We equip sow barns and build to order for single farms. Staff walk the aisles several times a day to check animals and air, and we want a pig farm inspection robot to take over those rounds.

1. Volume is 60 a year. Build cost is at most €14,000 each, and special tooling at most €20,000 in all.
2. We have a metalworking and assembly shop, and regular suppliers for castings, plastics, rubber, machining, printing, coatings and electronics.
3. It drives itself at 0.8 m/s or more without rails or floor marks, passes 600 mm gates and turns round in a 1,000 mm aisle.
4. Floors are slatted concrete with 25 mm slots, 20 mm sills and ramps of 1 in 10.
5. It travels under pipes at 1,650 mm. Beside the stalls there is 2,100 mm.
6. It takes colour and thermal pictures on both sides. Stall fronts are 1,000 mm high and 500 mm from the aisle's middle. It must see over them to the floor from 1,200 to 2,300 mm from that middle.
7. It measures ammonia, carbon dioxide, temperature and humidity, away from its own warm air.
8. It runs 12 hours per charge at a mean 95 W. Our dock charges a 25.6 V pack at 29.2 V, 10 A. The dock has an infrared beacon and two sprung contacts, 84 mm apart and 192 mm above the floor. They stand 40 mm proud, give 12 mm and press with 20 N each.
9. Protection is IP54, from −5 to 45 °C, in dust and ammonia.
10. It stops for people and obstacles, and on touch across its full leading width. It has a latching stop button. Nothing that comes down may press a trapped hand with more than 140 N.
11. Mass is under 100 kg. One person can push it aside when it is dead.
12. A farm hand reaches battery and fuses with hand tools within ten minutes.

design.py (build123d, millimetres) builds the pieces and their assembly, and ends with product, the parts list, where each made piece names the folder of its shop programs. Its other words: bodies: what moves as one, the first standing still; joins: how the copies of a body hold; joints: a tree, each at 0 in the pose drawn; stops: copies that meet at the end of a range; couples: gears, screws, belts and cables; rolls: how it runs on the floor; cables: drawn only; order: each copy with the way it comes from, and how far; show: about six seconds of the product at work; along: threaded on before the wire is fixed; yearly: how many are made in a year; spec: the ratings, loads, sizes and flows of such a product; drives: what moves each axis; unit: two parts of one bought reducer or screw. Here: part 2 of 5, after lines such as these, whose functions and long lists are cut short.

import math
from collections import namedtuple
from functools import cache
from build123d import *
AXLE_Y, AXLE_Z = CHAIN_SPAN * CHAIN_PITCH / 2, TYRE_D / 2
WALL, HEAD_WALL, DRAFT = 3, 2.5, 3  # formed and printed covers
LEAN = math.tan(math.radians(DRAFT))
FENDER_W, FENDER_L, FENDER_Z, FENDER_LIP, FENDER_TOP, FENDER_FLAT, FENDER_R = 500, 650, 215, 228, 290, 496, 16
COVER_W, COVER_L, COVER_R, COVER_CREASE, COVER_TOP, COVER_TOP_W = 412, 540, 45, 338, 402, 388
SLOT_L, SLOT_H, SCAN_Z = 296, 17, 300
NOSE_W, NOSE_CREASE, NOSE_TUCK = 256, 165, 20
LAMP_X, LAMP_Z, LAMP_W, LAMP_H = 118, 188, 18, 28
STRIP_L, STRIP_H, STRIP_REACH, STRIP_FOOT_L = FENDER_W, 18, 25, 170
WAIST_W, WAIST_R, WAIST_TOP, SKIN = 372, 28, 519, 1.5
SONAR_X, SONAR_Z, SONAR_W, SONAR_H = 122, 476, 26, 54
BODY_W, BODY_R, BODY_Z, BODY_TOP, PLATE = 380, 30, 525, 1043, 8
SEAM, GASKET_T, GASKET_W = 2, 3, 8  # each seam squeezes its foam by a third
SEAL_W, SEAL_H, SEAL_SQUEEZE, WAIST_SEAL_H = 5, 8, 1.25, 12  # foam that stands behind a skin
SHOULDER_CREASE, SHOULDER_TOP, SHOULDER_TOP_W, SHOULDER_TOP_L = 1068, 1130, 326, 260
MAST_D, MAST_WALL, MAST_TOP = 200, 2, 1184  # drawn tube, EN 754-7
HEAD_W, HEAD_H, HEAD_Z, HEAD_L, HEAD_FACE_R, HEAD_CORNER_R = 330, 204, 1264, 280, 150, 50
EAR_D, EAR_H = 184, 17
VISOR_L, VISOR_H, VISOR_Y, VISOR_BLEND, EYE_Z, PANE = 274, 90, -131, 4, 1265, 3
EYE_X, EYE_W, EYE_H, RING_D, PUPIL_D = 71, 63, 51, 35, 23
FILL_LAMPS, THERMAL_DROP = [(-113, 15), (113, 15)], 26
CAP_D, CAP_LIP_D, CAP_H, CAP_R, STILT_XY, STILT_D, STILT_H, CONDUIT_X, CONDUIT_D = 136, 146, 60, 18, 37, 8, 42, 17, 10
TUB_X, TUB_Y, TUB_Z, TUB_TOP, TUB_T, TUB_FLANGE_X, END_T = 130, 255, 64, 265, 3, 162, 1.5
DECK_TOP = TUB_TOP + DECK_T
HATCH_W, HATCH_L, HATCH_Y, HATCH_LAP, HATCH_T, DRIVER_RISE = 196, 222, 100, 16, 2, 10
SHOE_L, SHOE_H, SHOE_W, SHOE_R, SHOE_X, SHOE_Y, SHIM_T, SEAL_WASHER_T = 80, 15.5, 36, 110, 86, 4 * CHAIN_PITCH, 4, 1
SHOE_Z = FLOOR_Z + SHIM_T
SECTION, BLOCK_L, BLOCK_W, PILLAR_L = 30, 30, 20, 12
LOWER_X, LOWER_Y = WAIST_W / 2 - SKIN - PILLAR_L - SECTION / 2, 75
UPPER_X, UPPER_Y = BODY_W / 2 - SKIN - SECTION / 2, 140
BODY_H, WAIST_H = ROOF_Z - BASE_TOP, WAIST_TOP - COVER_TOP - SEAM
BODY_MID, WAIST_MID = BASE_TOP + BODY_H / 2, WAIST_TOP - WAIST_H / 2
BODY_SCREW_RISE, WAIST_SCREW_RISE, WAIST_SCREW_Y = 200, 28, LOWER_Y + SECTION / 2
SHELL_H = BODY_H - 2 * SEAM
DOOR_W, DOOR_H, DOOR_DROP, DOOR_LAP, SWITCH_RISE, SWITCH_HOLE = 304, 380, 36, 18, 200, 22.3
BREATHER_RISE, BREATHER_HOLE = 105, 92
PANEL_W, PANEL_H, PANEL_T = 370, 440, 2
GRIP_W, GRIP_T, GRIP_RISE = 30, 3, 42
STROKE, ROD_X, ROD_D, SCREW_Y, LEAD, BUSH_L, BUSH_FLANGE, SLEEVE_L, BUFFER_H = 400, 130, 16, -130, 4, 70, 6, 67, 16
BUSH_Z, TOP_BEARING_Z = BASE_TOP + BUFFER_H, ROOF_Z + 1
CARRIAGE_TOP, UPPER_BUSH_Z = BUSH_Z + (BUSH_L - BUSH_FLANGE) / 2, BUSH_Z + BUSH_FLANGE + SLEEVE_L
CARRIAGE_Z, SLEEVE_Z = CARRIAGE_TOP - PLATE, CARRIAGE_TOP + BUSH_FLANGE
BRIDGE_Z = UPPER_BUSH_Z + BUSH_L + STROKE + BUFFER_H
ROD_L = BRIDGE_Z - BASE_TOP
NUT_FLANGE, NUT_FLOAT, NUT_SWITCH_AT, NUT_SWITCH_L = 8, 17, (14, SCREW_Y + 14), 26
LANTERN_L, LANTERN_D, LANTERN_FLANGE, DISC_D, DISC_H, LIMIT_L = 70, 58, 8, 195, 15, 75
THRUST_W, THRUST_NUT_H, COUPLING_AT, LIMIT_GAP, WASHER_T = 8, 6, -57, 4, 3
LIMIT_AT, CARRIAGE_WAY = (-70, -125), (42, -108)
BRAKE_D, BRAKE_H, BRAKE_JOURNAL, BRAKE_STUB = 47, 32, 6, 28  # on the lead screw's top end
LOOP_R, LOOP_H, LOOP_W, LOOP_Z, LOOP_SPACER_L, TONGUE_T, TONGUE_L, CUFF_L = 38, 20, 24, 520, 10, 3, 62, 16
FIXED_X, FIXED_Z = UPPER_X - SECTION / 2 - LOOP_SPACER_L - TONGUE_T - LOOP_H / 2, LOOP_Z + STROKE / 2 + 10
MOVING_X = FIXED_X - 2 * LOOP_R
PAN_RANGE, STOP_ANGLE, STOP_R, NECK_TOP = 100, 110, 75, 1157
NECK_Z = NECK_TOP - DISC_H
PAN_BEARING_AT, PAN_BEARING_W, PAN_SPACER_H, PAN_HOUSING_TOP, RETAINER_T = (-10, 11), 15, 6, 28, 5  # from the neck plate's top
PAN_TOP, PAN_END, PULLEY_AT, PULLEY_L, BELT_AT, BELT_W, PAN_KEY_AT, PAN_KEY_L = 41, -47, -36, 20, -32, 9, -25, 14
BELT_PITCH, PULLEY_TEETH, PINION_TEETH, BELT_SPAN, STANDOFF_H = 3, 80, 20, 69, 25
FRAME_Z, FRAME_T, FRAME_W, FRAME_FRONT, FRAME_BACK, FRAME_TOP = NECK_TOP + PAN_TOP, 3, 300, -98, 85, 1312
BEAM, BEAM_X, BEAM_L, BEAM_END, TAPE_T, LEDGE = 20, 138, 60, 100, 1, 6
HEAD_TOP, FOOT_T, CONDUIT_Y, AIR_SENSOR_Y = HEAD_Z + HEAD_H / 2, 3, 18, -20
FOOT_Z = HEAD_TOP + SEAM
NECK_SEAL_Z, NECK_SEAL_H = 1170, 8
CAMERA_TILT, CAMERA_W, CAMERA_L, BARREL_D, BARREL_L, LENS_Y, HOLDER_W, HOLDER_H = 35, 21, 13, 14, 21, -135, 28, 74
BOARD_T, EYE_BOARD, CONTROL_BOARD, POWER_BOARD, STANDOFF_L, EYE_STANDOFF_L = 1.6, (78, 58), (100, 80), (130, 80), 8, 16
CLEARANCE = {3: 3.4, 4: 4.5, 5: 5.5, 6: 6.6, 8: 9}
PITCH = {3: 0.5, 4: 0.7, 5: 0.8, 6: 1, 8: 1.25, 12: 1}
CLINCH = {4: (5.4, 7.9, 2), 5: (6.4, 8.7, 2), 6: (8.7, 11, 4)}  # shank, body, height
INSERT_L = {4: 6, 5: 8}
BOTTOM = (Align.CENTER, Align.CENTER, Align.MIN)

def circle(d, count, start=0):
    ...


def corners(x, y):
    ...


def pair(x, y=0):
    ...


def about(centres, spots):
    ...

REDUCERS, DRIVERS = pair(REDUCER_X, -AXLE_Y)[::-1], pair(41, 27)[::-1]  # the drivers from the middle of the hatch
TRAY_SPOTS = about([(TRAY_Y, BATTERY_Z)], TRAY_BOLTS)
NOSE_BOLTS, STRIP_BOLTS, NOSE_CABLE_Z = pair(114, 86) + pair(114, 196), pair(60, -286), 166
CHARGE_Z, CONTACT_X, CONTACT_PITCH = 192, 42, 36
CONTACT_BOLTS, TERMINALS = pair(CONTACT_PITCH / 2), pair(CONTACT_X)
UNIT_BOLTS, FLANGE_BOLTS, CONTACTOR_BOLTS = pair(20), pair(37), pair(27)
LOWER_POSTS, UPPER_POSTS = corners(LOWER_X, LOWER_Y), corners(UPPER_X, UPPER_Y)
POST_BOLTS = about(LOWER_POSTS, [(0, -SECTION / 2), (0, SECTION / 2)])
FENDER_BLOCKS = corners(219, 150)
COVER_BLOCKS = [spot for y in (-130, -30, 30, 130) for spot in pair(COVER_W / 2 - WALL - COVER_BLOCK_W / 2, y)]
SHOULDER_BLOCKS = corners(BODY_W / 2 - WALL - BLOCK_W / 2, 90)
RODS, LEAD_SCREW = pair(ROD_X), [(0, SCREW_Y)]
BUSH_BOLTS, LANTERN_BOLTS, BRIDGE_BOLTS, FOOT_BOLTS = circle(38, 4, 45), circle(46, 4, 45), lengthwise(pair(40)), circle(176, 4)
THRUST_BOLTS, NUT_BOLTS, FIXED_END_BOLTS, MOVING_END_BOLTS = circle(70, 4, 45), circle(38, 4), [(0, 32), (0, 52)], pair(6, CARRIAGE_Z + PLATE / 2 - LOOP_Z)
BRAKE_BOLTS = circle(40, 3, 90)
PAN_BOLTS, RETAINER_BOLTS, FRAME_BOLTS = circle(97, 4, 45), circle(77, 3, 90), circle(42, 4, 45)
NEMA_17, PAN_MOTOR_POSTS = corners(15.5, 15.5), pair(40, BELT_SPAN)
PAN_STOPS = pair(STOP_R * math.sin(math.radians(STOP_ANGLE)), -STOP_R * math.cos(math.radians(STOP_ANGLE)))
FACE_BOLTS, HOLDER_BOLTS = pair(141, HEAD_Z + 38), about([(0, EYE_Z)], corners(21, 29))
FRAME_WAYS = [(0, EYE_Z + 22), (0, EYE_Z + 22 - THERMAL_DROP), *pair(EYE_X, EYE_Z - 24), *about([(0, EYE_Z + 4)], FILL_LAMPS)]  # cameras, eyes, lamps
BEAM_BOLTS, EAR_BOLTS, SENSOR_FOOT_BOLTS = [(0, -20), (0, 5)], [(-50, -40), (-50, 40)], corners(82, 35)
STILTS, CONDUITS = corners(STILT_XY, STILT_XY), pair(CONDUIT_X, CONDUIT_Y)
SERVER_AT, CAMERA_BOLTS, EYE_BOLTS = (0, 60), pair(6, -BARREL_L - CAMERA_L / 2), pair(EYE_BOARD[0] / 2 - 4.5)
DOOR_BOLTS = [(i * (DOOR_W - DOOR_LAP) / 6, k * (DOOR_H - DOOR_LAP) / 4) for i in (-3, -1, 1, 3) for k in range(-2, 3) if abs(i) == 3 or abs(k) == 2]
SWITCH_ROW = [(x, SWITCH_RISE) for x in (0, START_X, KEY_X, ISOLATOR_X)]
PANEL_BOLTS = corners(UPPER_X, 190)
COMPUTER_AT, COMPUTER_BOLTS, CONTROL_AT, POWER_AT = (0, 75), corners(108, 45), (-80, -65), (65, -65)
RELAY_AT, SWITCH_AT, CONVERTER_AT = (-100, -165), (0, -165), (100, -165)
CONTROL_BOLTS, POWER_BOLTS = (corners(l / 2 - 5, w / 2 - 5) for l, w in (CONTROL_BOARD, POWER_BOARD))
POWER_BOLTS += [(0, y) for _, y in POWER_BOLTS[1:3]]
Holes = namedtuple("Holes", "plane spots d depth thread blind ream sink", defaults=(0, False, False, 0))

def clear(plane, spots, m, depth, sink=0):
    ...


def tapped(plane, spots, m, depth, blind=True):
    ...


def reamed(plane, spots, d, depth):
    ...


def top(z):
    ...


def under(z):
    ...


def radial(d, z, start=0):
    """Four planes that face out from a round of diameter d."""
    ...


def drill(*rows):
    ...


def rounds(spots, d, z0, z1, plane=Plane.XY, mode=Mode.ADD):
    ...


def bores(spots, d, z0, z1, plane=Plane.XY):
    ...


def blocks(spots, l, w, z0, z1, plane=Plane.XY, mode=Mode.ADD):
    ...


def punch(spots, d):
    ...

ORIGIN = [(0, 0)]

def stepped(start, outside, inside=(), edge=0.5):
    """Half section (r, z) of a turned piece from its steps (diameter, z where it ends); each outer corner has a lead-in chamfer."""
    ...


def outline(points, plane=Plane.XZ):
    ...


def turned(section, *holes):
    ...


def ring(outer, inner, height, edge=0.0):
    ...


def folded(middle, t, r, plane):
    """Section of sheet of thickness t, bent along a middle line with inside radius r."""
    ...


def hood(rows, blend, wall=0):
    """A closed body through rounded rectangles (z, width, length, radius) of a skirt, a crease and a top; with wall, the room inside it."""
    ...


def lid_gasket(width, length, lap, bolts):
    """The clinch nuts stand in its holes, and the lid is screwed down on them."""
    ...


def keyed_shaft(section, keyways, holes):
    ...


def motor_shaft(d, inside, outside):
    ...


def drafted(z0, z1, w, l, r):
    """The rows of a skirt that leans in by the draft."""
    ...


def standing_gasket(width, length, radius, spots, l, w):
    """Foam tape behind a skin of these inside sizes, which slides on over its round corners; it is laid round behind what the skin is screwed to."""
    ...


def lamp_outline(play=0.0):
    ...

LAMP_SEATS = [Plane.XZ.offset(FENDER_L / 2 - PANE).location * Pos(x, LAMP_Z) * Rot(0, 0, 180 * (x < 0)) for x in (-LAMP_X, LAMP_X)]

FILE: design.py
def nose(charging):
    """Under the fender its roof sheds water outward; its open back is bedded in sealant on the end plate."""
    front, lip, ridge = -FENDER_L / 2, FENDER_Z - 1, FENDER_Z + 11
    with BuildPart() as shell:
        for wall, mode in ((0, Mode.ADD), (WALL, Mode.SUBTRACT)):
            with BuildSketch(Plane.YZ) as side:
                Polygon((-TUB_Y + wall, ridge - wall), (front + wall, lip - wall), (front + wall, NOSE_CREASE), (front + NOSE_TUCK + wall, TUB_Z + wall),
                        (-TUB_Y + wall, TUB_Z + wall), align=None)
                fillet(side.vertices().sort_by_distance((front, NOSE_CREASE))[0], 80 - wall)
                fillet(side.vertices().sort_by_distance((front, TUB_Z))[0], 8 - wall)
            extrude(amount=NOSE_W / 2 - wall, both=True, mode=mode)
        blocks([(math.copysign(NOSE_W / 2 - 12, x), z) for x, z in NOSE_BOLTS], 22, 14, TUB_Y, TUB_Y + 14, Plane.XZ)
        bores(NOSE_BOLTS, 6, TUB_Y, TUB_Y + INSERT_L[5] + 3, Plane.XZ)
        rounds(STRIP_BOLTS, 14, TUB_Z + 1, TUB_Z + 13)
        blocks([(0, STRIP_BOLTS[0][1] + 8)], NOSE_W - 2, 5, TUB_Z + 1, TUB_Z + 13)  # a rib for knocks on the touch strip
        bores(STRIP_BOLTS, 6, TUB_Z, TUB_Z + INSERT_L[5] + 2)
        bores([(0, STRIP_BOLTS[0][1])], 8, TUB_Z, TUB_Z + WALL)
        bores(pair(105, -TUB_Y - 10), 8, TUB_Z, TUB_Z + WALL)  # drains
        blocks(pair(NOSE_W / 2 - 15, STRIP_BOLTS[0][1] + 8), 12, 5, TUB_Z + WALL, TUB_Z + 13, mode=Mode.SUBTRACT)
        blocks(pair(LAMP_X - 4, LAMP_Z), 26, LAMP_H + 6, -front - 6, -front - 1, Plane.XZ)
        rounds(pair(LAMP_X, LAMP_Z), 15, -front - 16, -front - 5, Plane.XZ)
        bores(pair(LAMP_X, LAMP_Z), 8.2, -front - 16, -front, Plane.XZ)
        for seat in LAMP_SEATS:
            extrude(seat * lamp_outline(0.3), PANE + 1, mode=Mode.SUBTRACT)
        if charging:
            studs = about(pair(CONTACT_X, CHARGE_Z), CONTACT_BOLTS)
            rounds(studs, 12, -front - INSERT_L[4], -front - 1, Plane.XZ)
            bores(studs, 5, -front - INSERT_L[4], -front, Plane.XZ)
            bores(pair(CONTACT_X, CHARGE_Z), TERMINAL_D + 1, -front - WALL, -front, Plane.XZ)
    return shell.part


def make_front_nose():
    return nose(False)


def make_rear_nose():
    return nose(True)


def make_lamp_lens():
    with BuildPart() as lens:
        extrude(lamp_outline(), PANE)
    return lens.part


def make_touch_strip():
    """As long as the robot is wide, so that it also guards the tyres; its foot stays between them."""
    with BuildPart() as strip:
        with BuildSketch(Plane.YZ):
            with Locations((-FENDER_L / 2 - STRIP_REACH, TUB_Z)):
                RectangleRounded(36, STRIP_H, 7, align=(Align.MIN, Align.MAX))
        extrude(amount=STRIP_L / 2, both=True)
        blocks([(0, STRIP_BOLTS[0][1] - 16)], STRIP_FOOT_L, 52, TUB_Z - 4, TUB_Z)  # the rail's foot
        bores(STRIP_BOLTS, CLEARANCE[5], TUB_Z - 4, TUB_Z)
    return strip.part


# The dock's sprung contacts stand 40 proud of its face and give 12, so the rear strip stays 12 clear of it
# Two screws hold each contact to the nose. A third clamps contact, copper sleeve, lug and conical washer, and no plastic
CHARGE_PLATE_T, CONTACT_T, TERMINAL_D, TERMINAL_L = 5, 4, 10, 12
CONTACT_HOLES = [clear(top(CONTACT_T), CONTACT_BOLTS + ORIGIN, 4, CONTACT_T, sink=9.2)]


def make_charging_plate():
    with BuildPart() as plate:
        with BuildSketch():
            RectangleRounded(160, 36, 8)
            punch(about(TERMINALS, CONTACT_BOLTS), CLEARANCE[4])
            punch(TERMINALS, TERMINAL_D + 1)
        extrude(amount=CHARGE_PLATE_T)
    return plate.part


def make_charging_contact():
    with BuildPart() as contact:
        with BuildSketch():
            RectangleRounded(60, 24, 5)
        extrude(amount=CONTACT_T)
        drill(*CONTACT_HOLES)
    return contact.part


# ================================================================ tower frame
T_SLOT = [(-4.1, 0), (-4.1, -2.2), (-8.25, -2.2), (-8.25, -5), (-4.25, -9), (4.25, -9), (8.25, -5), (8.25, -2.2), (4.1, -2.2), (4.1, 0)]  # slot 8 of the 30 series
LOWER_L = BODY_Z - DECK_TOP
LOWER_CORES = [(0, -SECTION / 2), (0, SECTION / 2)]
LOWER_HOLES, UPPER_HOLES = ([Holes(plane, cores, 6.8, 27, (8, 23), True) for plane in (top(length), under(0))]
                            for cores, length in ((LOWER_CORES, LOWER_L), (ORIGIN, BODY_H)))


def post_section(cores):
    with BuildSketch() as section:
        Rectangle(SECTION, SECTION * len(cores))
        slots = [Pos(*core) * Rot(0, 0, turn) for core in cores for turn in (90, 270)] + [Pos(*cores[-1]), Pos(*cores[0]) * Rot(0, 0, 180)]
        with Locations(*[slot * Pos(0, SECTION / 2) for slot in slots]):
            Polygon(*T_SLOT, align=None, mode=Mode.SUBTRACT)
        punch(cores, 6.8)
        with Locations(*corners(SECTION / 2 - 3.3, SECTION * len(cores) / 2 - 3.3)):  # the light series has hollow corners
            Rectangle(3.6, 3.6, mode=Mode.SUBTRACT)
        if len(cores) > 1:
            Polygon((0, -9), (4.5, -9), (12.5, -2), (12.5, 2), (4.5, 9), (-4.5, 9), (-12.5, 2), (-12.5, -2), (-4.5, -9), align=None, mode=Mode.SUBTRACT)
    return section.sketch


def make_lower_post():
    with BuildPart() as post:
        extrude(post_section(LOWER_CORES), LOWER_L)
        drill(*LOWER_HOLES)
    return post.part


def make_upper_post():
    with BuildPart() as post:
        extrude(post_section(ORIGIN), BODY_H)
        drill(*UPPER_HOLES)
    return post.part


def make_waist_pillar():
    with BuildPart() as pillar:
        revolve(outline(stepped(-7, [(5, 0), (12, PILLAR_L)], [(0, 3), (5, PILLAR_L)])), Axis.Z)
        blocks(pair(6), 2, 12, 3, PILLAR_L - 3, mode=Mode.SUBTRACT)  # for a spanner of 10
    return pillar.part


def make_slot_nut():
    """z = 0 is the face of the post, x lies along the slot; its sprung ball keeps it where it is put."""
    half = [(3.9, -0.5), (3.9, -2.2), (7.9, -2.2), (7.9, -4.8), (5.2, -7.5)]
    with BuildPart() as nut:
        extrude(outline(half + [(-y, z) for y, z in half[::-1]], Plane.YZ), 8, both=True)
        bores(ORIGIN, 5, -8, 0)
        with Locations((5.3, 0, -7.25)):
            Sphere(1.75)
    return nut.part


LIFT_BASE_HOLES = [tapped(top(PLATE), about(LEAD_SCREW, THRUST_BOLTS), 5, PLATE, blind=False), reamed(top(PLATE), RODS, 10, PLATE)]
TOP_PLATE_HOLES = [clear(top(PLATE), SHOULDER_BLOCKS, 5, PLATE), reamed(top(PLATE), LEAD_SCREW, 21.99, PLATE),  # seat for a 6900
                   tapped(top(PLATE), about(RODS, BRIDGE_BOLTS), 6, PLATE, blind=False),
                   tapped(top(PLATE), about(LEAD_SCREW, BRAKE_BOLTS), 3, PLATE, blind=False)]


def tower_plate(windows, holes, drilled):
    """The edge of each plate shows as a bright rim of the body. Windows are (spot, length, width, radius)."""
    with BuildPart() as plate:
        with BuildSketch():
            RectangleRounded(BODY_W, BODY_W, BODY_R)
            punch(UPPER_POSTS, CLEARANCE[8])
            punch([LIMIT_AT], 12.5)
            for spot, *size in windows:
                with Locations(spot):
                    RectangleRounded(*size, mode=Mode.SUBTRACT)
            for spots, d in holes:
                punch(spots, d)
        extrude(amount=PLATE)
        drill(*drilled)
    return plate.part


def make_lift_base():
    windows = [((0, 140), 270, 66, 15), ((FIXED_X - LOOP_R, -UPPER_Y), 2 * LOOP_R + LOOP_H + 8, 46, 8)]  # for the loom, and for the energy chain
    access = (about(RODS, BUSH_BOLTS), 9)  # the bushings' screws are tightened through these
    return tower_plate(windows, [(ORIGIN, 190), (POST_BOLTS, CLEARANCE[8]), (LEAD_SCREW, 24), ([(-122, -135)], 54), (corners(118, 68), 44), access], LIFT_BASE_HOLES)


def make_top_plate():
    windows = [((0, 143), 270, 54, 15), (ORIGIN[0], 2 * ROD_X + 56, 56, 27), ((92, -140), 116, 60, 20)]  # the upper bushings rise through the second
    return tower_plate(windows, [(ORIGIN, MAST_D + 8), ([(-120, -138)], 62), (corners(ROD_X, 78), 38)], TOP_PLATE_HOLES)


PANEL_UNIT_BOLTS = about([COMPUTER_AT], COMPUTER_BOLTS) + about([RELAY_AT, SWITCH_AT, CONVERTER_AT], UNIT_BOLTS)
PANEL_STANDOFFS = about([CONTROL_AT], CONTROL_BOLTS) + about([POWER_AT], POWER_BOLTS)


def make_electronics_panel():
    with BuildPart() as panel:
        with BuildSketch():
            RectangleRounded(PANEL_W, PANEL_H, 6)
            punch(PANEL_BOLTS, CLEARANCE[5])
            punch(PANEL_UNIT_BOLTS, CLINCH[5][0])
            punch(PANEL_STANDOFFS, 4.2)
            with Locations((0, 185)):
                RectangleRounded(260, 44, 10, mode=Mode.SUBTRACT)
            with Locations(COMPUTER_AT):
                RectangleRounded(170, 90, 10, mode=Mode.SUBTRACT)
        extrude(amount=PANEL_T)
    return panel.part


# ================================================================ shells of the tower
def shell(width, radius, height, screw_y, screw_rise, windows=None):
    """Half of a rounded square tube, its face toward -y, with screw holes in both cheeks."""
    a = width / 2 - SKIN / 2
    with BuildPart() as half:
        extrude(folded([(-a, -SEAM / 2), (-a, -a), (a, -a), (a, -SEAM / 2)], SKIN, radius - SKIN, Plane.XY), height / 2, both=True)
        bores([(-screw_y, -screw_rise), (-screw_y, screw_rise)], CLEARANCE[5], -width, width, Plane.YZ)
        if windows:
            extrude(windows, width, mode=Mode.SUBTRACT)
    return half.part


def waist(receiver):
    with BuildSketch(Plane.XZ) as windows:
        with Locations(*pair(SONAR_X, SONAR_Z - WAIST_MID)):
            SlotOverall(SONAR_H - 5, SONAR_W - 5, rotation=90)
        if receiver:
            Circle(SWITCH_HOLE / 2)
    return shell(WAIST_W, WAIST_R, WAIST_H, WAIST_SCREW_Y, WAIST_SCREW_RISE, windows.sketch)


def make_front_waist():
    return waist(False)


def make_rear_waist():  # with two more sonars, and the receiver of the dock's beacon
    return waist(True)


def make_front_shell():
    return shell(BODY_W, BODY_R, SHELL_H, UPPER_Y, BODY_SCREW_RISE)


def make_rear_shell():
    with BuildSketch(Plane.XZ) as windows:
        with Locations((0, -DOOR_DROP)):
            RectangleRounded(DOOR_W - 2 * DOOR_LAP, DOOR_H - 2 * DOOR_LAP, 10)
            with Locations(*DOOR_BOLTS):
                Circle(CLINCH[4][0] / 2)
        with Locations(*SWITCH_ROW):
            Circle(SWITCH_HOLE / 2)  # IEC 60947-5-1, 22 mm
    return shell(BODY_W, BODY_R, SHELL_H, UPPER_Y, BODY_SCREW_RISE, windows.sketch)


def make_door():
    with BuildPart() as door:
        with BuildSketch():
            RectangleRounded(DOOR_W, DOOR_H, 12)
            punch(DOOR_BOLTS, CLEARANCE[4])
            with Locations((0, BREATHER_RISE)):
                RectangleRounded(BREATHER_HOLE, BREATHER_HOLE, 1, mode=Mode.SUBTRACT)
        extrude(amount=SKIN)
    return door.part


def make_grip():
    """For pushing a dead robot: a strip with its edges ground round, low on each cheek, screwed through the shells to the posts."""
    x, z0, z1, tip = UPPER_Y - 14, GRIP_T / 2, GRIP_RISE + GRIP_T / 2, UPPER_Y + 12
    with BuildPart() as grip:
        extrude(folded([(-tip, z0), (-x, z0), (-x, z1), (x, z1), (x, z0), (tip, z0)], GRIP_T, GRIP_T, Plane.XZ), GRIP_W / 2, both=True)
        bores(pair(UPPER_Y), CLEARANCE[5], 0, GRIP_T)
    return grip.part


def make_breather():
    """The 12.6 litres that the mast draws in at each rise come through its filter mat"""
    with BuildPart() as breather:
        with BuildSketch():
            RectangleRounded(BREATHER_HOLE + 24, BREATHER_HOLE + 24, 5)
        extrude(amount=10)
        chamfer(breather.edges().group_by(Axis.Z)[-1], 2)
        with BuildSketch():
            RectangleRounded(BREATHER_HOLE - 0.5, BREATHER_HOLE - 0.5, 2)
        extrude(amount=-7)
        blocks([(0, 12 * k) for k in range(-3, 4)], BREATHER_HOLE - 4, 7, 2, 10, mode=Mode.SUBTRACT)  # louvres
    return breather.part


def make_door_gasket():
    return lid_gasket(DOOR_W, DOOR_H, DOOR_LAP, DOOR_BOLTS)


def foam_frame(width, radius, across, height):
    with BuildPart() as frame:
        with BuildSketch():
            RectangleRounded(width, width, radius)
            offset(amount=-across, mode=Mode.SUBTRACT)
        extrude(amount=height)
    return frame.part


def make_waist_seal():  # it hangs from the lift base, behind the waist's skin
    return foam_frame(WAIST_W - 2 * (SKIN - SEAL_SQUEEZE), WAIST_R - SKIN + SEAL_SQUEEZE, SEAL_W, WAIST_SEAL_H)


def make_waist_gasket():  # inside each waist; its lower edge wipes onto the base cover
    with BuildPart() as gasket:
        add(foam_frame(WAIST_W - 2 * SKIN, WAIST_R - SKIN, 4, WAIST_SEAL_H))
        split(bisect_by=Plane.XZ)
    return gasket.part


def make_shell_gasket():  # on the lift base and under the top plate
    return standing_gasket(BODY_W - 2 * SKIN, BODY_W - 2 * SKIN, BODY_R - SKIN, UPPER_POSTS, SECTION, SECTION)


def make_body_gasket():  # under the shoulder
    with BuildPart() as gasket:
        add(foam_frame(BODY_W + 1, BODY_R + 0.5, GASKET_W, GASKET_T))
        blocks(SHOULDER_BLOCKS, BLOCK_W, BLOCK_L + 1, 0, GASKET_T, mode=Mode.SUBTRACT)
    return gasket.part


def seam_seal(length):
    """An H profile on the edges of two shells: its web and its lips are squeezed by a fifth"""
    with BuildPart() as seal:
        Box(SKIN, SEAM / 0.8, length)
        blocks(pair(SKIN / 2 + 0.3), 1, 9, -length / 2, length / 2)
    return seal.part


SHOULDER_ROWS, SHOULDER_BLEND = drafted(BODY_TOP, SHOULDER_CREASE, BODY_W, BODY_W, BODY_R) + [(SHOULDER_TOP, SHOULDER_TOP_W, SHOULDER_TOP_L, 24)], 8
SHOULDER_BORE = MAST_D + 22  # it leaves the wiper's lip free to bend, and lets no finger in


def make_shoulder():
    with BuildPart() as shoulder:
        add(hood(SHOULDER_ROWS, SHOULDER_BLEND))
        add(hood(SHOULDER_ROWS, SHOULDER_BLEND, WALL), mode=Mode.SUBTRACT)
        split(bisect_by=top(BODY_TOP + SEAM))
        bores(ORIGIN, SHOULDER_BORE, SHOULDER_CREASE, SHOULDER_TOP + 1)
    return shoulder.part


WIPER_LAP, WIPER_BITE = 12, 0.5
WIPER_T, THINNING = 1, 0.2  # the shoulder's top comes off the tool a little thinner than its sides


def make_wiper():
    """A long thin lip of 60 Shore A, centred by the mast and then glued to the shoulder. It presses with 5 N all round, and 7 N turn it over
    when the mast reverses (14 at worst), against the 104 N of weight that lower the mast"""
    return ring(SHOULDER_BORE + 2 * WIPER_LAP, MAST_D - 2 * WIPER_BITE, WIPER_T)


SONAR_PROBES = [(0, -(SONAR_H - SONAR_W) / 2), (0, (SONAR_H - SONAR_W) / 2)]


def make_sonar():
    with BuildPart() as sonar:
        with BuildSketch():
            SlotOverall(SONAR_H, SONAR_W, rotation=90)
        extrude(amount=3)
        chamfer(sonar.edges().group_by(Axis.Z)[-1], 0.8)
        with BuildSketch():
            SlotOverall(SONAR_H - 5.5, SONAR_W - 5.5, rotation=90)
        extrude(amount=-20)
        for x, y in SONAR_PROBES:
            add(Pos(x, y, 1) * ring(18, 11, 3), mode=Mode.SUBTRACT)
    return sonar.part


def panel_switch(head, depth, body):
    """A 22 mm panel switch: the panel's face at z = 0, the steps of its head above it"""
    return turned(stepped(-depth, [(body, -14), (22, 0), *head], edge=0.8))


def make_isolator():
    with BuildPart() as isolator:
        add(panel_switch([(46, 5), (30, 12)], 46, 21))
        blocks(ORIGIN, 10, 44, 12, 28)
    return isolator.part


# ================================================================ lift
ROD_SECTION = stepped(-PLATE + 1, [(9.97, 0), (ROD_D, ROD_L), (9.97, ROD_L + PLATE - 1)])
ROD_HOLES = [tapped(plane, ORIGIN, 6, 16) for plane in (top(ROD_L + PLATE - 1), under(-PLATE + 1))]
BRIDGE_HOLES = [reamed(top(PLATE), ORIGIN, 10, PLATE)]
SLEEVE_SECTION = stepped(0, [(48, SLEEVE_L)], [(28.03, SLEEVE_L)])  # it lines up both bushings of a rod
SLEEVE_HOLES = [tapped(plane, BUSH_BOLTS, 4, 13) for plane in (top(SLEEVE_L), under(0))]
LANTERN_SECTION = stepped(0, [(82, LANTERN_FLANGE), (LANTERN_D, LANTERN_L)], [(28, 2 * THRUST_W), (24, 21), (30, LANTERN_L)])  # seat for two 7001, motor pilot 30
LANTERN_HOLES = [clear(top(LANTERN_FLANGE), THRUST_BOLTS, 5, LANTERN_FLANGE), tapped(top(LANTERN_L), LANTERN_BOLTS, 4, 10),
                 *(Holes(radial(LANTERN_D, LANTERN_L - z)[3], ORIGIN, 8, 16) for z in (19, 37))]
# Each stack of bushings can shift 0.4 on the carriage, and each bridge 1.5 on its pillars, until they are tightened in line with the rods
BUSH_HOLE, BUSH_SCREW_HOLE, BRIDGE_SCREW_HOLE = 29.5, 4.8, 9
CARRIAGE_EDGE = MOVING_X + LOOP_H / 2
CARRIAGE_HOLES = [Holes(top(PLATE), about(RODS, BUSH_BOLTS), BUSH_SCREW_HOLE, PLATE), tapped(top(PLATE), about(LEAD_SCREW, NUT_BOLTS), 4, PLATE, blind=False),
                  clear(top(PLATE), FOOT_BOLTS, 6, PLATE), Holes(top(PLATE), [NUT_SWITCH_AT], 4.1, PLATE),
                  tapped(Plane.YZ.offset(CARRIAGE_EDGE), [(y - UPPER_Y, PLATE / 2) for y, _ in MOVING_END_BOLTS], 4, 11)]
MAST_L = MAST_TOP - CARRIAGE_TOP
MAST_SCREWS_AT = ((DISC_H / 2, 45), (NECK_Z + DISC_H / 2 - CARRIAGE_TOP, 0))  # height, first angle
MAST_HOLES = [clear(plane, ORIGIN, 5, MAST_WALL + 1) for z, start in MAST_SCREWS_AT for plane in radial(MAST_D, z, start)]
FOOT_RIM_HOLES, NECK_RIM_HOLES = ([tapped(plane, ORIGIN, 5, 11) for plane in radial(DISC_D, DISC_H / 2, start)] for _, start in MAST_SCREWS_AT)
MAST_FOOT_HOLES = [tapped(top(DISC_H), FOOT_BOLTS, 6, DISC_H, blind=False), *FOOT_RIM_HOLES]


def make_guide_rod():
    return turned(ROD_SECTION, *ROD_HOLES)


def make_rod_bridge():
    """On two pillars under the shoulder, it holds a rod's upper end where the raised carriage has put it."""
    with BuildPart() as bridge:
        with BuildSketch():
            SlotCenterToCenter(2 * BRIDGE_BOLTS[1][1], 28, rotation=90)
            punch(BRIDGE_BOLTS, BRIDGE_SCREW_HOLE)
        extrude(amount=PLATE)
        drill(*BRIDGE_HOLES)
    return bridge.part


def make_bushing_sleeve():
    return turned(SLEEVE_SECTION, *SLEEVE_HOLES)


def make_lift_motor_housing():
    """It hangs by its flange under the lift base, and is screwed to it from below."""
    return turned(LANTERN_SECTION, *LANTERN_HOLES)


def make_carriage():
    half = [(156, -26), (156, 26), (60, 108)]
    with BuildPart() as carriage:
        with BuildSketch() as sketch:
            Polygon((CARRIAGE_EDGE, -162), (CARRIAGE_EDGE, -106), *half, *[(-x, y) for x, y in half[::-1]], (-82, -162), align=None)
            fillet(sketch.vertices(), 8)
            punch(ORIGIN, 150)
            punch(RODS + LEAD_SCREW, BUSH_HOLE)
            punch([CARRIAGE_WAY], 12)
        extrude(amount=PLATE)
        drill(*CARRIAGE_HOLES)
    return carriage.part


def make_mast():
    with BuildPart() as mast:
        with BuildSketch():
            Circle(MAST_D / 2)
            punch(ORIGIN, MAST_D - 2 * MAST_WALL)
        extrude(amount=MAST_L)
        drill(*MAST_HOLES)
    return mast.part


def make_mast_foot():
    return turned(stepped(0, [(DISC_D, DISC_H)], [(162, DISC_H)], 0), *MAST_FOOT_HOLES)


def chain_end(bolts, m):
    """The links of the energy chain hang from z = 0; its tongue stands up on the +x side."""
    with BuildPart() as end:
        blocks(ORIGIN, LOOP_H, LOOP_W, 0, CUFF_L)
        blocks(ORIGIN, LOOP_H - 4, LOOP_W - 6, 0, CUFF_L, mode=Mode.SUBTRACT)
        blocks([((LOOP_H + TONGUE_T) / 2, 0)], TONGUE_T, LOOP_W, 0, TONGUE_L)
        bores(bolts, CLEARANCE[m], 0, LOOP_H, Plane.YZ)
    return end.part


def make_lead_screw():
    """z = 0 is the shoulder on the lower bearings."""
    return turned(stepped(-39, [(8, -24), (12, 0), (16, TOP_BEARING_Z - BODY_Z), (10, BODY_TOP - BODY_Z), (BRAKE_JOURNAL, BODY_TOP - BODY_Z + BRAKE_STUB)]))


def make_lift_brake():
    """Spring-applied; z = 0 is the top plate's upper face."""
    return turned(stepped(0, [(BRAKE_D, BRAKE_H)], [(20, 4), (34, 10), (20, BRAKE_H)]), clear(top(BRAKE_H), BRAKE_BOLTS, 3, BRAKE_H))


def make_lift_brake_hub():
    return turned(stepped(3, [(16, 5), (32, 9), (16, BRAKE_STUB - 1)], [(BRAKE_JOURNAL, BRAKE_STUB - 1)]))


def make_lead_nut():
    """The carriage rests on its flange, and is never pulled down: on an obstacle it stays behind, while the nut sinks on four pins and leaves its switch."""
    return turned(stepped(-NUT_FLANGE, [(48, 0), (28, 27)], [(16.1, 27)]), clear(top(0), NUT_BOLTS, 5, NUT_FLANGE))


def make_nut_pin():
    """A shoulder screw; z = 0 is its shoulder, the thread points up."""
    with BuildPart() as pin:
        revolve(outline(stepped(-NUT_FLANGE - NUT_FLOAT - 4, [(9, -NUT_FLANGE - NUT_FLOAT), (5, 0), (4, 8)], edge=0.3)), Axis.Z)
        with BuildSketch(top(-NUT_FLANGE - NUT_FLOAT - 4)):
            RegularPolygon(1.25, 6, major_radius=False)
        extrude(amount=2, mode=Mode.SUBTRACT)
    return pin.part


def make_ball_bushing():
    with BuildPart() as bushing:
        add(ring(28, ROD_D + 0.04, BUSH_L, 0.5))
        with BuildSketch(top((BUSH_L - BUSH_FLANGE) / 2)):
            RectangleRounded(37, 37, 4)
            punch(ORIGIN, 27)
            punch(BUSH_BOLTS, CLEARANCE[4])
        extrude(amount=BUSH_FLANGE)
    return bushing.part


# ================================================================ pan unit
NECK_HOLES = [tapped(top(DISC_H), PAN_BOLTS + PAN_STOPS, 5, DISC_H, blind=False), tapped(top(DISC_H), PAN_MOTOR_POSTS, 4, DISC_H, blind=False), *NECK_RIM_HOLES]
PAN_HOUSING_SECTION = stepped(-DISC_H, [(82, 0), (108, 8), (86, PAN_HOUSING_TOP)], [(62, PAN_BEARING_AT[0]), (67.98, PAN_HOUSING_TOP)])  # seat for two 6008
PAN_HOUSING_HOLES = [clear(top(8), PAN_BOLTS, 5, 8), tapped(top(PAN_HOUSING_TOP), RETAINER_BOLTS, 4, 10)]
RETAINER_SECTION = stepped(-1.8, [(67.9, 0), (86, RETAINER_T)], [(62, 1), (58, RETAINER_T)], 0.4)
RETAINER_HOLES = [clear(top(RETAINER_T), RETAINER_BOLTS, 4, RETAINER_T)]
PAN_COLLAR_AT = PAN_BEARING_AT[1] + PAN_BEARING_W
PAN_SHAFT_SECTION = stepped(PAN_END, [(40, PAN_COLLAR_AT), (48, PAN_COLLAR_AT + 2), (56, PAN_TOP)], [(26, PAN_TOP)])
PAN_THREAD = (40, 1.5, PAN_END, PULLEY_AT + 1.5)
PAN_KEYWAYS = [(PAN_KEY_AT, PAN_KEY_L, 6, 16.5)]
PAN_SHAFT_HOLES = [tapped(top(PAN_TOP), FRAME_BOLTS, 5, 9.5)]
PAN_SPACER_SECTION = stepped(0, [(48, PAN_SPACER_H)], [(40.1, PAN_SPACER_H)], 0.4)
MOTOR_PLATE_Z = NECK_Z - STANDOFF_H - FRAME_T


def make_neck_plate():
    with BuildPart() as plate:
        with BuildSketch():
            Circle(DISC_D / 2)
            punch(ORIGIN, 82.6)
            punch(circle(138, 4, 205)[:2] + circle(138, 4, 245)[:2], 26)  # for lightness
        extrude(amount=DISC_H)
        drill(*NECK_HOLES)
    return plate.part


def make_pan_housing():
    return turned(PAN_HOUSING_SECTION, *PAN_HOUSING_HOLES)


def make_pan_retainer():
    return turned(RETAINER_SECTION, *RETAINER_HOLES)


def make_pan_shaft():
    return keyed_shaft(PAN_SHAFT_SECTION, PAN_KEYWAYS, PAN_SHAFT_HOLES)


def make_pan_spacer():
    return turned(PAN_SPACER_SECTION)


def make_pan_motor_plate():
    with BuildPart() as plate:
        with BuildSketch() as sketch:
            Polygon((-50, -22), (50, -22), (50, 10), (26, 23), (-26, 23), (-50, 10), align=None)
            fillet(sketch.vertices(), 4)
            punch(ORIGIN, 22.3)
            punch(NEMA_17, CLEARANCE[3])
            with Locations(*pair(PAN_MOTOR_POSTS[1][0])):  # to tension the belt
                SlotCenterToCenter(4, CLEARANCE[4], rotation=90, mode=Mode.SUBTRACT)
        extrude(amount=FRAME_T)
    return plate.part


def pulley_d(teeth):
    return teeth * BELT_PITCH / math.pi - 0.76


def pulley(teeth, bore, hub, length):
    """An HTD 3M pulley with two flanges, from z = 0."""
    z0 = BELT_AT - PULLEY_AT - 0.5
    with BuildPart() as wheel:
        with BuildSketch(top(z0)):
            Circle(pulley_d(teeth) / 2)
            punch(circle(pulley_d(teeth) - 0.5, teeth), 1.9)
        extrude(amount=BELT_W + 1)
        for z in (z0 - 1, z0 + BELT_W + 1):
            rounds(ORIGIN, pulley_d(teeth) + 5, z, z + 1)
        rounds(ORIGIN, hub, 0, length)
        bores(ORIGIN, bore, 0, length)
    return wheel.part

def make_pan_pulley():
    with BuildPart() as wheel:
        add(pulley(PULLEY_TEETH, 40.04, 56, PULLEY_L))
        blocks([(11.4, 0)], 22.8, 6, 0, PULLEY_L, mode=Mode.SUBTRACT)
    return wheel.part


PINION_SCREW_Z = 17.2


def make_pan_pinion():
    with BuildPart() as wheel:
        add(pulley(PINION_TEETH, 5.02, 14, PULLEY_L))
        bores([(0, PINION_SCREW_Z)], 3, 0, 8, Plane.YZ)
    return wheel.part


def make_pan_belt():
    big, small = pulley_d(PULLEY_TEETH) / 2, pulley_d(PINION_TEETH) / 2
    rise = math.asin((big - small) / BELT_SPAN)
    with BuildPart() as belt:
        with BuildSketch():
            for grow, mode in ((1.3, Mode.ADD), (0, Mode.SUBTRACT)):
                a, b = (Vector(0, y) + Vector(math.cos(rise), math.sin(rise)) * (r + grow) for y, r in ((0, big), (BELT_SPAN, small)))
                with BuildLine():
                    Line(a, b)
                    ThreePointArc(b, (0, BELT_SPAN + small + grow), (-b.X, b.Y))
                    Line((-b.X, b.Y), (-a.X, a.Y))
                    ThreePointArc((-a.X, a.Y), (0, -big - grow), a)
                make_face(mode=mode)
        extrude(amount=BELT_W)
    return belt.part


def make_pan_motor():
    with BuildPart() as case:
        with BuildSketch() as face:
            Rectangle(42, 42)  # NEMA 17
            chamfer(face.vertices(), 3)
        extrude(amount=-60)
        blocks(ORIGIN, 42, 42, -86, -60)
        rounds(ORIGIN, 22, 0, 2)
        bores(NEMA_17, 3, -4.5, 0)
        bores(ORIGIN, 5.2, -58, 2)
    return case.part


def make_pan_motor_shaft():
    with BuildPart() as shaft:
        add(motor_shaft(5, 57.9, 26))
        blocks([(2.5, 0)], 1, 5, 10, 26, mode=Mode.SUBTRACT)
    return shaft.part


def make_lock_nut():
    with BuildPart() as nut:
        add(ring(58, 40, 9, 0.5))  # DIN 981 KM8
        with PolarLocations(29, 4, 45):
            Box(5, 6, 18, mode=Mode.SUBTRACT)
    return nut.part


# ================================================================ head
BEAM_HOLES = [tapped(Plane((0, BEAM_L / 2, 0), (1, 0, 0), (0, 1, 0)), ORIGIN, 4, 12), tapped(top(BEAM / 2), BEAM_BOLTS, 4, 11)]
# Each camera's frame lies in its lens and looks forward and down along z; its barrel comes through a slot in the visor
CAMERA_SLOTS, SLOPE = [(0, 0), (0, -THERMAL_DROP)], math.tan(math.radians(CAMERA_TILT))
CAMERAS = [Pos(0, LENS_Y, EYE_Z + z - (VISOR_Y + PANE / 2 - LENS_Y) * SLOPE) * Rot(90 + CAMERA_TILT, 0, 0) for _, z in CAMERA_SLOTS]
HOLDER_FRONT = VISOR_Y + PANE + SEAM
EYE_STANDOFFS = about(pair(EYE_X, EYE_Z), EYE_BOLTS)
BEAMS = pair(BEAM_X, BEAM_END - BEAM_L / 2)
HEAD_BOLTS = pair(BEAM_X, FRAME_Z - BEAM / 2)  # sunk in the lower corners of both halves
FRAME_BEAM_BOLTS, SERVER_BOLTS = [(x, end * y) for end in (1, -1) for x, y in about(BEAMS, BEAM_BOLTS)], about([SERVER_AT], UNIT_BOLTS)


def make_head_frame():
    y, z = FRAME_FRONT + FRAME_T / 2, FRAME_Z + FRAME_T / 2
    with BuildPart() as frame:
        extrude(folded([(y, FRAME_TOP), (y, z), (FRAME_BACK, z)], FRAME_T, FRAME_T, Plane.YZ), FRAME_W / 2, both=True)
        floor, wall = (FRAME_Z, FRAME_Z + FRAME_T), (-FRAME_FRONT - FRAME_T, -FRAME_FRONT, Plane.XZ)
        bores(ORIGIN, 26, *floor)
        bores(pair(85), 70, *floor)
        bores(FRAME_BOLTS + [(0, -STOP_R)], CLEARANCE[5], *floor)
        bores(SERVER_BOLTS, CLINCH[5][0], *floor)
        bores(FRAME_BEAM_BOLTS, CLEARANCE[4], *floor)
        bores(HOLDER_BOLTS, CLEARANCE[4], *wall)
        bores(EYE_STANDOFFS, 4.2, *wall)
        bores(FRAME_WAYS, 16, *wall)
        bores(FACE_BOLTS, CLEARANCE[4], *wall)
    return frame.part


def make_head_block():
    with BuildPart() as block:
        Box(BEAM, BEAM_L, BEAM)
        drill(*BEAM_HOLES)
    return block.part


def head_body(wall=0):
    with BuildPart() as body:
        with BuildSketch(Plane.YZ) as side:
            h, tip = HEAD_H / 2 - wall, HEAD_L / 2 - wall
            y = HEAD_L / 2 - HEAD_FACE_R + math.sqrt((HEAD_FACE_R - wall) ** 2 - h ** 2)
            with BuildLine():
                ThreePointArc((y, -h), (tip, 0), (y, h))
                Line((y, h), (-y, h))
                ThreePointArc((-y, h), (-tip, 0), (-y, -h))
                Line((-y, -h), (y, -h))
            make_face()
            fillet(side.vertices(), HEAD_CORNER_R - wall)
        extrude(amount=HEAD_W / 2 - wall, both=True)
        if not wall:
            fillet([e for f in body.faces().filter_by(Axis.X) for e in f.edges()], 3)
    return body.part


NECK_HOLE, NECK_RECESS, NECK_SEAT = MAST_D + 4, MAST_D + 16, NECK_SEAL_Z + NECK_SEAL_H - HEAD_Z  # the neck seal's lip runs on the recess's roof


def head_half(face):
    """The half toward -y, about the head's middle."""
    screws, inserts = (about([(0, -HEAD_Z)], bolts) for bolts in (HEAD_BOLTS, FACE_BOLTS))
    seat = -VISOR_Y - PANE - TAPE_T
    with BuildPart() as fittings:
        rounds(screws, 15, BEAM_END, HEAD_L, Plane.XZ)
        rounds(ORIGIN, NECK_RECESS + 2 * WALL, -HEAD_H, NECK_SEAT + WALL)
        if face:
            rounds(inserts, 15, -FRAME_FRONT, HEAD_L, Plane.XZ)
            with BuildSketch(Plane.XZ.offset(seat - WALL)):
                with Locations((0, EYE_Z - HEAD_Z)):
                    SlotOverall(VISOR_L + 2 * WALL, VISOR_H + 2 * WALL)
            extrude(amount=20)
        add(head_body(1), mode=Mode.INTERSECT)
    with BuildPart() as half:
        add(head_body())
        add(head_body(HEAD_WALL), mode=Mode.SUBTRACT)
        add(fittings.part)
        split(bisect_by=Plane.XZ.offset(SEAM / 2))
        bores(ORIGIN, NECK_HOLE, -HEAD_H, -HEAD_H / 4)
        bores(ORIGIN, NECK_RECESS, -HEAD_H, NECK_SEAT)
        rounds(SENSOR_FOOT_BOLTS[:2], 12, HEAD_H / 2 - 9, FOOT_Z - HEAD_Z)
        bores(SENSOR_FOOT_BOLTS[:2], 5, FOOT_Z - HEAD_Z - INSERT_L[4] - 2, HEAD_H)
        if face:
            bores(inserts, 5, -FRAME_FRONT, INSERT_L[4] + 3 - FRAME_FRONT, Plane.XZ)
            bores(EAR_BOLTS, CLEARANCE[4], -HEAD_W, HEAD_W, Plane.YZ)
            for depth, ledge in ((seat, 0), (seat - WALL, LEDGE)):
                with BuildSketch(Plane.XZ.offset(depth)):
                    with Locations((0, EYE_Z - HEAD_Z)):
                        SlotOverall(VISOR_L - 2 * ledge, VISOR_H - 2 * ledge)
                extrude(amount=20, mode=Mode.SUBTRACT)
            brow = min(half.faces().filter_by(lambda f: f.inner_wires()), key=lambda f: f.bounding_box().min.Y)
            fillet(brow.inner_wires()[0].edges(), VISOR_BLEND)
        else:
            blocks(ORIGIN, 2 * CONDUIT_X + 16, 2 * CONDUIT_Y + 16, HEAD_H / 4, HEAD_H, mode=Mode.SUBTRACT)  # cable way to the sensor cap
        bores(screws, CLEARANCE[4], BEAM_END, HEAD_L, Plane.XZ)
        bores(screws, 9, BEAM_END + 4, HEAD_L, Plane.XZ)
    return half.part


def make_head_front():
    return head_half(True)


def make_head_back():
    return head_half(False)


def make_head_gasket():
    with BuildPart() as gasket:
        with BuildSketch():
            RectangleRounded(HEAD_W, HEAD_H, 3)
            Rectangle(HEAD_W - 4 * WALL, HEAD_H - 4 * WALL, mode=Mode.SUBTRACT)
            for width, height, mode in ((NECK_RECESS + 4 * WALL, 2 * WALL, Mode.ADD), (NECK_HOLE, 2 * WALL, Mode.SUBTRACT), (NECK_RECESS, 0, Mode.SUBTRACT)):
                with Locations((0, -HEAD_H / 2)):
                    Rectangle(width, HEAD_H / 2 + NECK_SEAT + height, align=(Align.CENTER, Align.MIN), mode=mode)
        extrude(amount=GASKET_T)
    return gasket.part


def make_neck_seal():  # stretched onto the mast, its lip drawn 0.5 into its seat
    r, tip = MAST_D / 2, NECK_SEAL_H + 0.5
    return turned([(r - 0.8, 0), (r + 4.5, 0), (r + 6.5, 4.5), (r + 2, 4.5), (r + 6.5, tip - 0.7), (r + 6, tip), (r, 5.5), (r - 0.8, 5.5)])


def make_side_cap():
    sphere = (EAR_D ** 2 / 4 + (EAR_H - 2) ** 2) / (2 * (EAR_H - 2))
    with BuildPart() as cap:
        with BuildSketch(Plane.XZ):
            with BuildLine():
                Polyline((0, EAR_H), (0, EAR_H - WALL))
                inner = RadiusArc((0, EAR_H - WALL), (EAR_D / 2 - 12, 2.5), sphere)
                Polyline(inner @ 1, (EAR_D / 2 - 12, 0), (EAR_D / 2, 0), (EAR_D / 2, 2))
                RadiusArc((0, EAR_H), (EAR_D / 2, 2), sphere)
            make_face()
        revolve(axis=Axis.Z)
        rounds(EAR_BOLTS, 12, 0, 8.2)
        bores(EAR_BOLTS, 5, 0, INSERT_L[4] + 1)
    return cap.part


def make_visor():
    with BuildPart() as visor:
        with BuildSketch():
            SlotOverall(VISOR_L - 0.8, VISOR_H - 0.8)
            with Locations(*pair(EYE_X)):
                RectangleRounded(EYE_W + 0.4, EYE_H + 0.4, 1.2, mode=Mode.SUBTRACT)
            with Locations(*CAMERA_SLOTS):
                SlotOverall(BARREL_D + 6, BARREL_D + 1, rotation=90, mode=Mode.SUBTRACT)
            punch(FILL_LAMPS, 5.2)
        extrude(amount=PANE)
    return visor.part


def make_visor_tape():
    with BuildPart() as tape:
        with BuildSketch():
            SlotOverall(VISOR_L - 0.8, VISOR_H - 0.8)
            SlotOverall(VISOR_L - 2 * LEDGE, VISOR_H - 2 * LEDGE, mode=Mode.SUBTRACT)
        extrude(amount=TAPE_T)
    return tape.part


def make_eye_diffuser():
    with BuildPart() as diffuser:
        with BuildSketch():
            RectangleRounded(EYE_W + 10, EYE_H + 12, 3)
        extrude(amount=PANE)
    return diffuser.part


def make_eye_panel():
    with BuildPart() as panel:
        with BuildSketch():
            RectangleRounded(EYE_W, EYE_H, 1)
            punch(ORIGIN, RING_D + 0.4)
        extrude(amount=PANE)
    return panel.part


def make_eye_ring():
    """A light guide over the ring of white lamps on the eye board."""
    return ring(RING_D, PUPIL_D + 0.4, PANE)


def make_eye_pupil():
    with BuildPart() as pupil:
        Cylinder(PUPIL_D / 2, PANE, align=BOTTOM)
    return pupil.part


def make_camera_gasket():
    with BuildPart() as gasket:
        with BuildSketch():
            with Locations((0, -THERMAL_DROP / 2)):
                RectangleRounded(HOLDER_W, 2 * THERMAL_DROP, 4)
            with Locations(*CAMERA_SLOTS):
                SlotOverall(BARREL_D + 4, BARREL_D, rotation=90, mode=Mode.SUBTRACT)
        extrude(amount=GASKET_T)
    return gasket.part


def make_camera():
    with BuildPart() as case:
        blocks(ORIGIN, CAMERA_W, CAMERA_W, -BARREL_L - CAMERA_L, -BARREL_L)
        rounds(ORIGIN, BARREL_D, -BARREL_L, 0)
        bores(ORIGIN, 10, -0.5, 0)
        bores(CAMERA_BOLTS, 3, CAMERA_W / 2 - 6, CAMERA_W / 2, Plane.YZ)
    return case.part


def make_camera_holder():
    """Both cameras go in from behind, and are screwed to its left cheek"""
    with BuildPart() as holder:
        blocks([(0, EYE_Z)], HOLDER_W, HOLDER_H, -FRAME_FRONT, -HOLDER_FRONT, Plane.XZ)
        blocks([(0, z) for _, z in HOLDER_BOLTS[1:3]], HOLDER_W + 26, 12, -FRAME_FRONT, 10 - FRAME_FRONT, Plane.XZ)
        bores(HOLDER_BOLTS, 5, -FRAME_FRONT, INSERT_L[4] + 2 - FRAME_FRONT, Plane.XZ)
        for camera in CAMERAS:
            blocks([(-0.25, 0)], CAMERA_W + 0.5, CAMERA_W + 0.6, -70, -BARREL_L, Plane(camera), Mode.SUBTRACT)
            bores(ORIGIN, BARREL_D + 0.6, -BARREL_L, 0, Plane(camera))
            bores(CAMERA_BOLTS, CLEARANCE[3], 0, HOLDER_W, Plane(camera * Plane.YZ.location))
    return holder.part


SENSOR_FOOT_HOLES = [clear(under(0), STILTS, 3, FOOT_T, sink=6.9)]


FOOT_SIZE = (184, 100, 12)


def make_foot_gasket():
    """Round the cable way in the head's roof; the foot is screwed down on four bosses that stand in it"""
    with BuildPart() as gasket:
        with BuildSketch():
            RectangleRounded(*FOOT_SIZE)
            RectangleRounded(FOOT_SIZE[0] - 40, FOOT_SIZE[1] - 2 * GASKET_W, 8, mode=Mode.SUBTRACT)
            punch(SENSOR_FOOT_BOLTS, 12.4)
        extrude(amount=GASKET_T)
    return gasket.part


def make_sensor_foot():
    with BuildPart() as foot:
        with BuildSketch():
            RectangleRounded(*FOOT_SIZE)
            punch(SENSOR_FOOT_BOLTS, CLEARANCE[4])
            punch(CONDUITS, CONDUIT_D + 0.2)
        extrude(amount=FOOT_T)
        drill(*SENSOR_FOOT_HOLES)
    return foot.part


def make_sensor_floor():
    with BuildPart() as floor:
        with BuildSketch():
            Circle(CAP_D / 2 - WALL - 0.5)
            punch(STILTS, CLEARANCE[4])
            punch(CONDUITS, CONDUIT_D + 0.2)
            punch(about([(0, AIR_SENSOR_Y)], UNIT_BOLTS), CLEARANCE[5])
            with Locations((0, AIR_SENSOR_Y)), GridLocations(8, 0, 3, 1):  # air inlet
                SlotOverall(28, 4, rotation=90, mode=Mode.SUBTRACT)
            with Locations(*pair(52)):
                SlotOverall(36, 4, rotation=90, mode=Mode.SUBTRACT)
        extrude(amount=FOOT_T)
    return floor.part


CONDUIT_L = STILT_H + 2 * FOOT_T


def make_conduit():
    return ring(CONDUIT_D, CONDUIT_D - 2, CONDUIT_L)


def make_sensor_cap():
    with BuildPart() as cap:
        for wall, mode in ((0, Mode.ADD), (WALL, Mode.SUBTRACT)):
            with BuildSketch(Plane.XZ) as side:
                Rectangle(CAP_D / 2 - wall, CAP_H - wall, align=Align.MIN)
                fillet(side.vertices().sort_by_distance((CAP_D, CAP_H))[0], CAP_R - wall)
                if not wall:
                    Polygon((0, 0), (CAP_LIP_D / 2, 0), (CAP_LIP_D / 2, 3), (CAP_D / 2, 9), (0, 9), align=None)
            revolve(axis=Axis.Z, mode=mode)
        rounds(STILTS, 11, FOOT_T, CAP_H - 2)
        bores(STILTS, 5, FOOT_T, FOOT_T + INSERT_L[4] + 3)
    return cap.part


def make_stilt():
    return turned(stepped(0, [(STILT_D, STILT_H), (4, STILT_H + 9)], [(3, 9), (0, STILT_H + 9)], 0.4))


# ================================================================ boards
def board(size, bolts):
    with BuildPart() as bare:
        with BuildSketch():
            RectangleRounded(*size, 2)
            punch(bolts, 3.2)
        extrude(amount=BOARD_T)
    return bare.part


def make_eye_board():
    return board(EYE_BOARD, EYE_BOLTS)


def make_controller_board():
    return board(CONTROL_BOARD, CONTROL_BOLTS)


def make_distribution_board():
    return board(POWER_BOARD, POWER_BOLTS)


# ================================================================ standard parts
@cache
def screw(name):
    standard, size = name.split()
    d, length = map(int, size[1:].split("x"))
    key = {3: 2, 4: 2.5, 5: 3, 6: 4, 8: 5}[d]
    tip = [(0, -length), (d / 2 - 0.4, -length), (d / 2, 0.4 - length)]
    if standard == "ISO4017":
        with BuildPart() as bolt:
            revolve(outline([*tip, (d / 2, 5.3), (0, 5.3)]), Axis.Z)
            add(hex_nut(d - 1, 13, 5.3))
        return bolt.part
    if standard == "ISO4762":
        r, h, key = {3: 5.5, 4: 7, 5: 8.5, 6: 10, 8: 13}[d] / 2, d, {3: 2.5, 4: 3, 5: 4, 6: 5, 8: 6}[d]
        head = [(d / 2, 0), (r, 0), (r, 0.9 * h), (r - 0.1 * h, h)]
    elif standard == "ISO7380":
        r, h = {3: 5.7, 4: 7.6, 5: 9.5, 6: 10.5, 8: 14}[d] / 2, 0.55 * d
        head = [(d / 2, 0), (r, 0), (r, 0.15 * h), (0.85 * r, 0.55 * h), (0.5 * r, h)]
    elif standard == "ISO10642":
        h, head = 0, [(d / 2, -0.62 * d), (1.12 * d, 0)]
    else:
        h, key, head = 0, d / 2, [(d / 2, 0)]
    with BuildPart() as fastener:
        revolve(outline([*tip, *head, (0, h)]), Axis.Z)
        with BuildSketch(top(h)):
            RegularPolygon(key / 2, 6, major_radius=False)
        extrude(amount=-0.4 * d, mode=Mode.SUBTRACT)
    return fastener.part


def hex_nut(d, flats, height):
    with BuildPart() as nut:
        with BuildSketch():
            RegularPolygon(flats / 2, 6, major_radius=False)
            punch(ORIGIN, d)
        extrude(amount=height)
    return nut.part


@cache
def clinch_nut(m):
    shank, body, height = CLINCH[m]
    return turned(stepped(-0.9, [(shank, 0), (body, height)], [(m, height)], 0))


@cache
def insert(m):
    return turned(stepped(-INSERT_L[m], [(m + 1, 0)], [(m, 0)], 0))


def bearing_inner(d, outside, width):
    return ring(d + 0.32 * (outside - d), d, width, 0.4)


def bearing_outer(d, outside, width):
    race, shield = outside - 0.32 * (outside - d), d + 0.32 * (outside - d) + 0.2
    return turned(stepped(0, [(outside, width)], [(race, 0.3), (shield, width - 0.3), (race, width)], 0.4))


def key(width, length):
    """DIN 6885 A, lying on x = 0 along z."""
    with BuildPart() as bar:
        with BuildSketch(Plane((0, 0, 0), (0, 0, 1), (1, 0, 0))):
            SlotOverall(length, width)
        extrude(amount=width)
    return bar.part


def grommet(hole, sheet):
    lip = hole + (3 if hole > 20 else 2)
    return turned(stepped(-2, [(lip, 0), (hole, sheet), (lip, sheet + 2)], [(hole - 4, sheet + 2)], 0.4))


def make_cable_gland():
    with BuildPart() as gland:
        add(turned(stepped(-9, [(20, 0), (20.8, 6), (23, 18)], [(11, 18)], 1)))
        add(hex_nut(11, 24, 4))
    return gland.part


def threads(m, spots, z0, z1, plane=Plane.XY, male=False, pitch=None):
    return [{"male": male, "d": m, "pitch": pitch or PITCH[m], "from": tuple(plane.from_local_coords((x, y, z0))),
             "to": tuple(plane.from_local_coords((x, y, z1)))} for x, y in spots]


# ================================================================ places
FLIP, TURN, QUARTER = Rot(180, 0, 0), Rot(0, 0, 180), Rot(0, 0, 90)
ENDS = [Pos(), TURN]  # front, rear
FACING = Plane.XZ.location  # z toward the front
SIDES = (1, -1)  # the robot's left, its right


def on(frames, spots=ORIGIN, z=0, turn=Pos()):
    return [frame * Pos(x, y, z) * turn for frame in (frames if isinstance(frames, list) else [frames]) for x, y in spots]


def flank(side, x, y, z):
    """A frame that looks out sideways, with its x up."""
    return Plane((side * x, y, z), (0, 0, 1), (side, 0, 0)).location


WORLD = Pos()
AXLES = [flank(side, TUB_X, y, AXLE_Z) for y in (-AXLE_Y, AXLE_Y) for side in SIDES]
GEARS = [Plane((x, y, AXLE_Z), (-1, 0, 0), (0, 1, 0)).location for x, y in REDUCERS]
PANEL = Plane((0, UPPER_Y - SECTION / 2 - PANEL_T, BODY_MID), (-1, 0, 0), (0, 1, 0)).location
BACK = TURN * FACING * Pos(0, BODY_MID, BODY_W / 2)
DOOR = BACK * Pos(0, -DOOR_DROP)
HATCH = Pos(0, HATCH_Y, TUB_Z - SEAM)
RECEIVER = TURN * FACING * Pos(0, WAIST_MID, WAIST_W / 2)
SONARS = on([end * FACING for end in ENDS], pair(SONAR_X, SONAR_Z), WAIST_W / 2)
CHARGER = TURN * FACING * Pos(0, CHARGE_Z, FENDER_L / 2)
VISOR = FACING * Pos(0, EYE_Z, -VISOR_Y - PANE)
NECK, LIFT = Pos(0, 0, NECK_TOP), Pos(0, SCREW_Y, BODY_Z)
PAN_MOTOR = Pos(0, BELT_SPAN, MOTOR_PLATE_Z)
EARS = [Plane((side * HEAD_W / 2, 0, HEAD_Z), (0, 1, 0), (side, 0, 0)).location for side in SIDES]
GRIPS = [Plane((side * BODY_W / 2, 0, BODY_MID - BODY_SCREW_RISE), (0, 1, 0), (side, 0, 0)).location for side in SIDES]
BLOCKS, DECK_BLOCKS = ([Pos(x, y, z) * Rot(0, 0, 180 * (x < 0)) for spots, z in rows for x, y in spots]
                       for rows in (((FENDER_BLOCKS, DECK_TOP), (SHOULDER_BLOCKS, BODY_TOP)), ((COVER_BLOCKS, DECK_TOP),)))
WAIST_SLOTS = [flank(math.copysign(1, x), LOWER_X + SECTION / 2, math.copysign(WAIST_SCREW_Y, y), WAIST_MID + z) for x, y in LOWER_POSTS
               for z in (-WAIST_SCREW_RISE, WAIST_SCREW_RISE)]
BODY_SLOTS = [flank(math.copysign(1, x), BODY_W / 2 - SKIN, y, BODY_MID + z) for x, y in UPPER_POSTS for z in (-BODY_SCREW_RISE, BODY_SCREW_RISE)]
PANEL_SLOTS = on(PANEL, PANEL_BOLTS, PANEL_T, FLIP * QUARTER)
LOOP_SLOTS = [flank(-1, SECTION / 2 - UPPER_X, -UPPER_Y, FIXED_Z + z) for _, z in FIXED_END_BOLTS]
TRAY_SEATS = [flank(side, TUB_X, y, z) for side in SIDES for y, z in TRAY_SPOTS]
SHOES = [Plane((side * SHOE_X, SHOE_Y, SHOE_Z), (0, side, 0), (side, 0, 0)).location for side in SIDES]
WINDOW = Pos(0, -COVER_L / 2 + WALL + (SCAN_Z - DECK_TOP) * LEAN, SCAN_Z) * Rot(-DRAFT, 0, 0) * FACING * Pos(0, 0, -PANE)
ROD_ENDS = on(WORLD, RODS, BODY_Z, FLIP) + on(WORLD, RODS, BRIDGE_Z + PLATE)
BRIDGE_SEATS = on(WORLD, about(RODS, BRIDGE_BOLTS), BRIDGE_Z + PLATE)
LIMITS = [Pos(*LIMIT_AT, CARRIAGE_Z - LIMIT_GAP), Pos(*LIMIT_AT, CARRIAGE_TOP + STROKE + LIMIT_GAP) * FLIP]
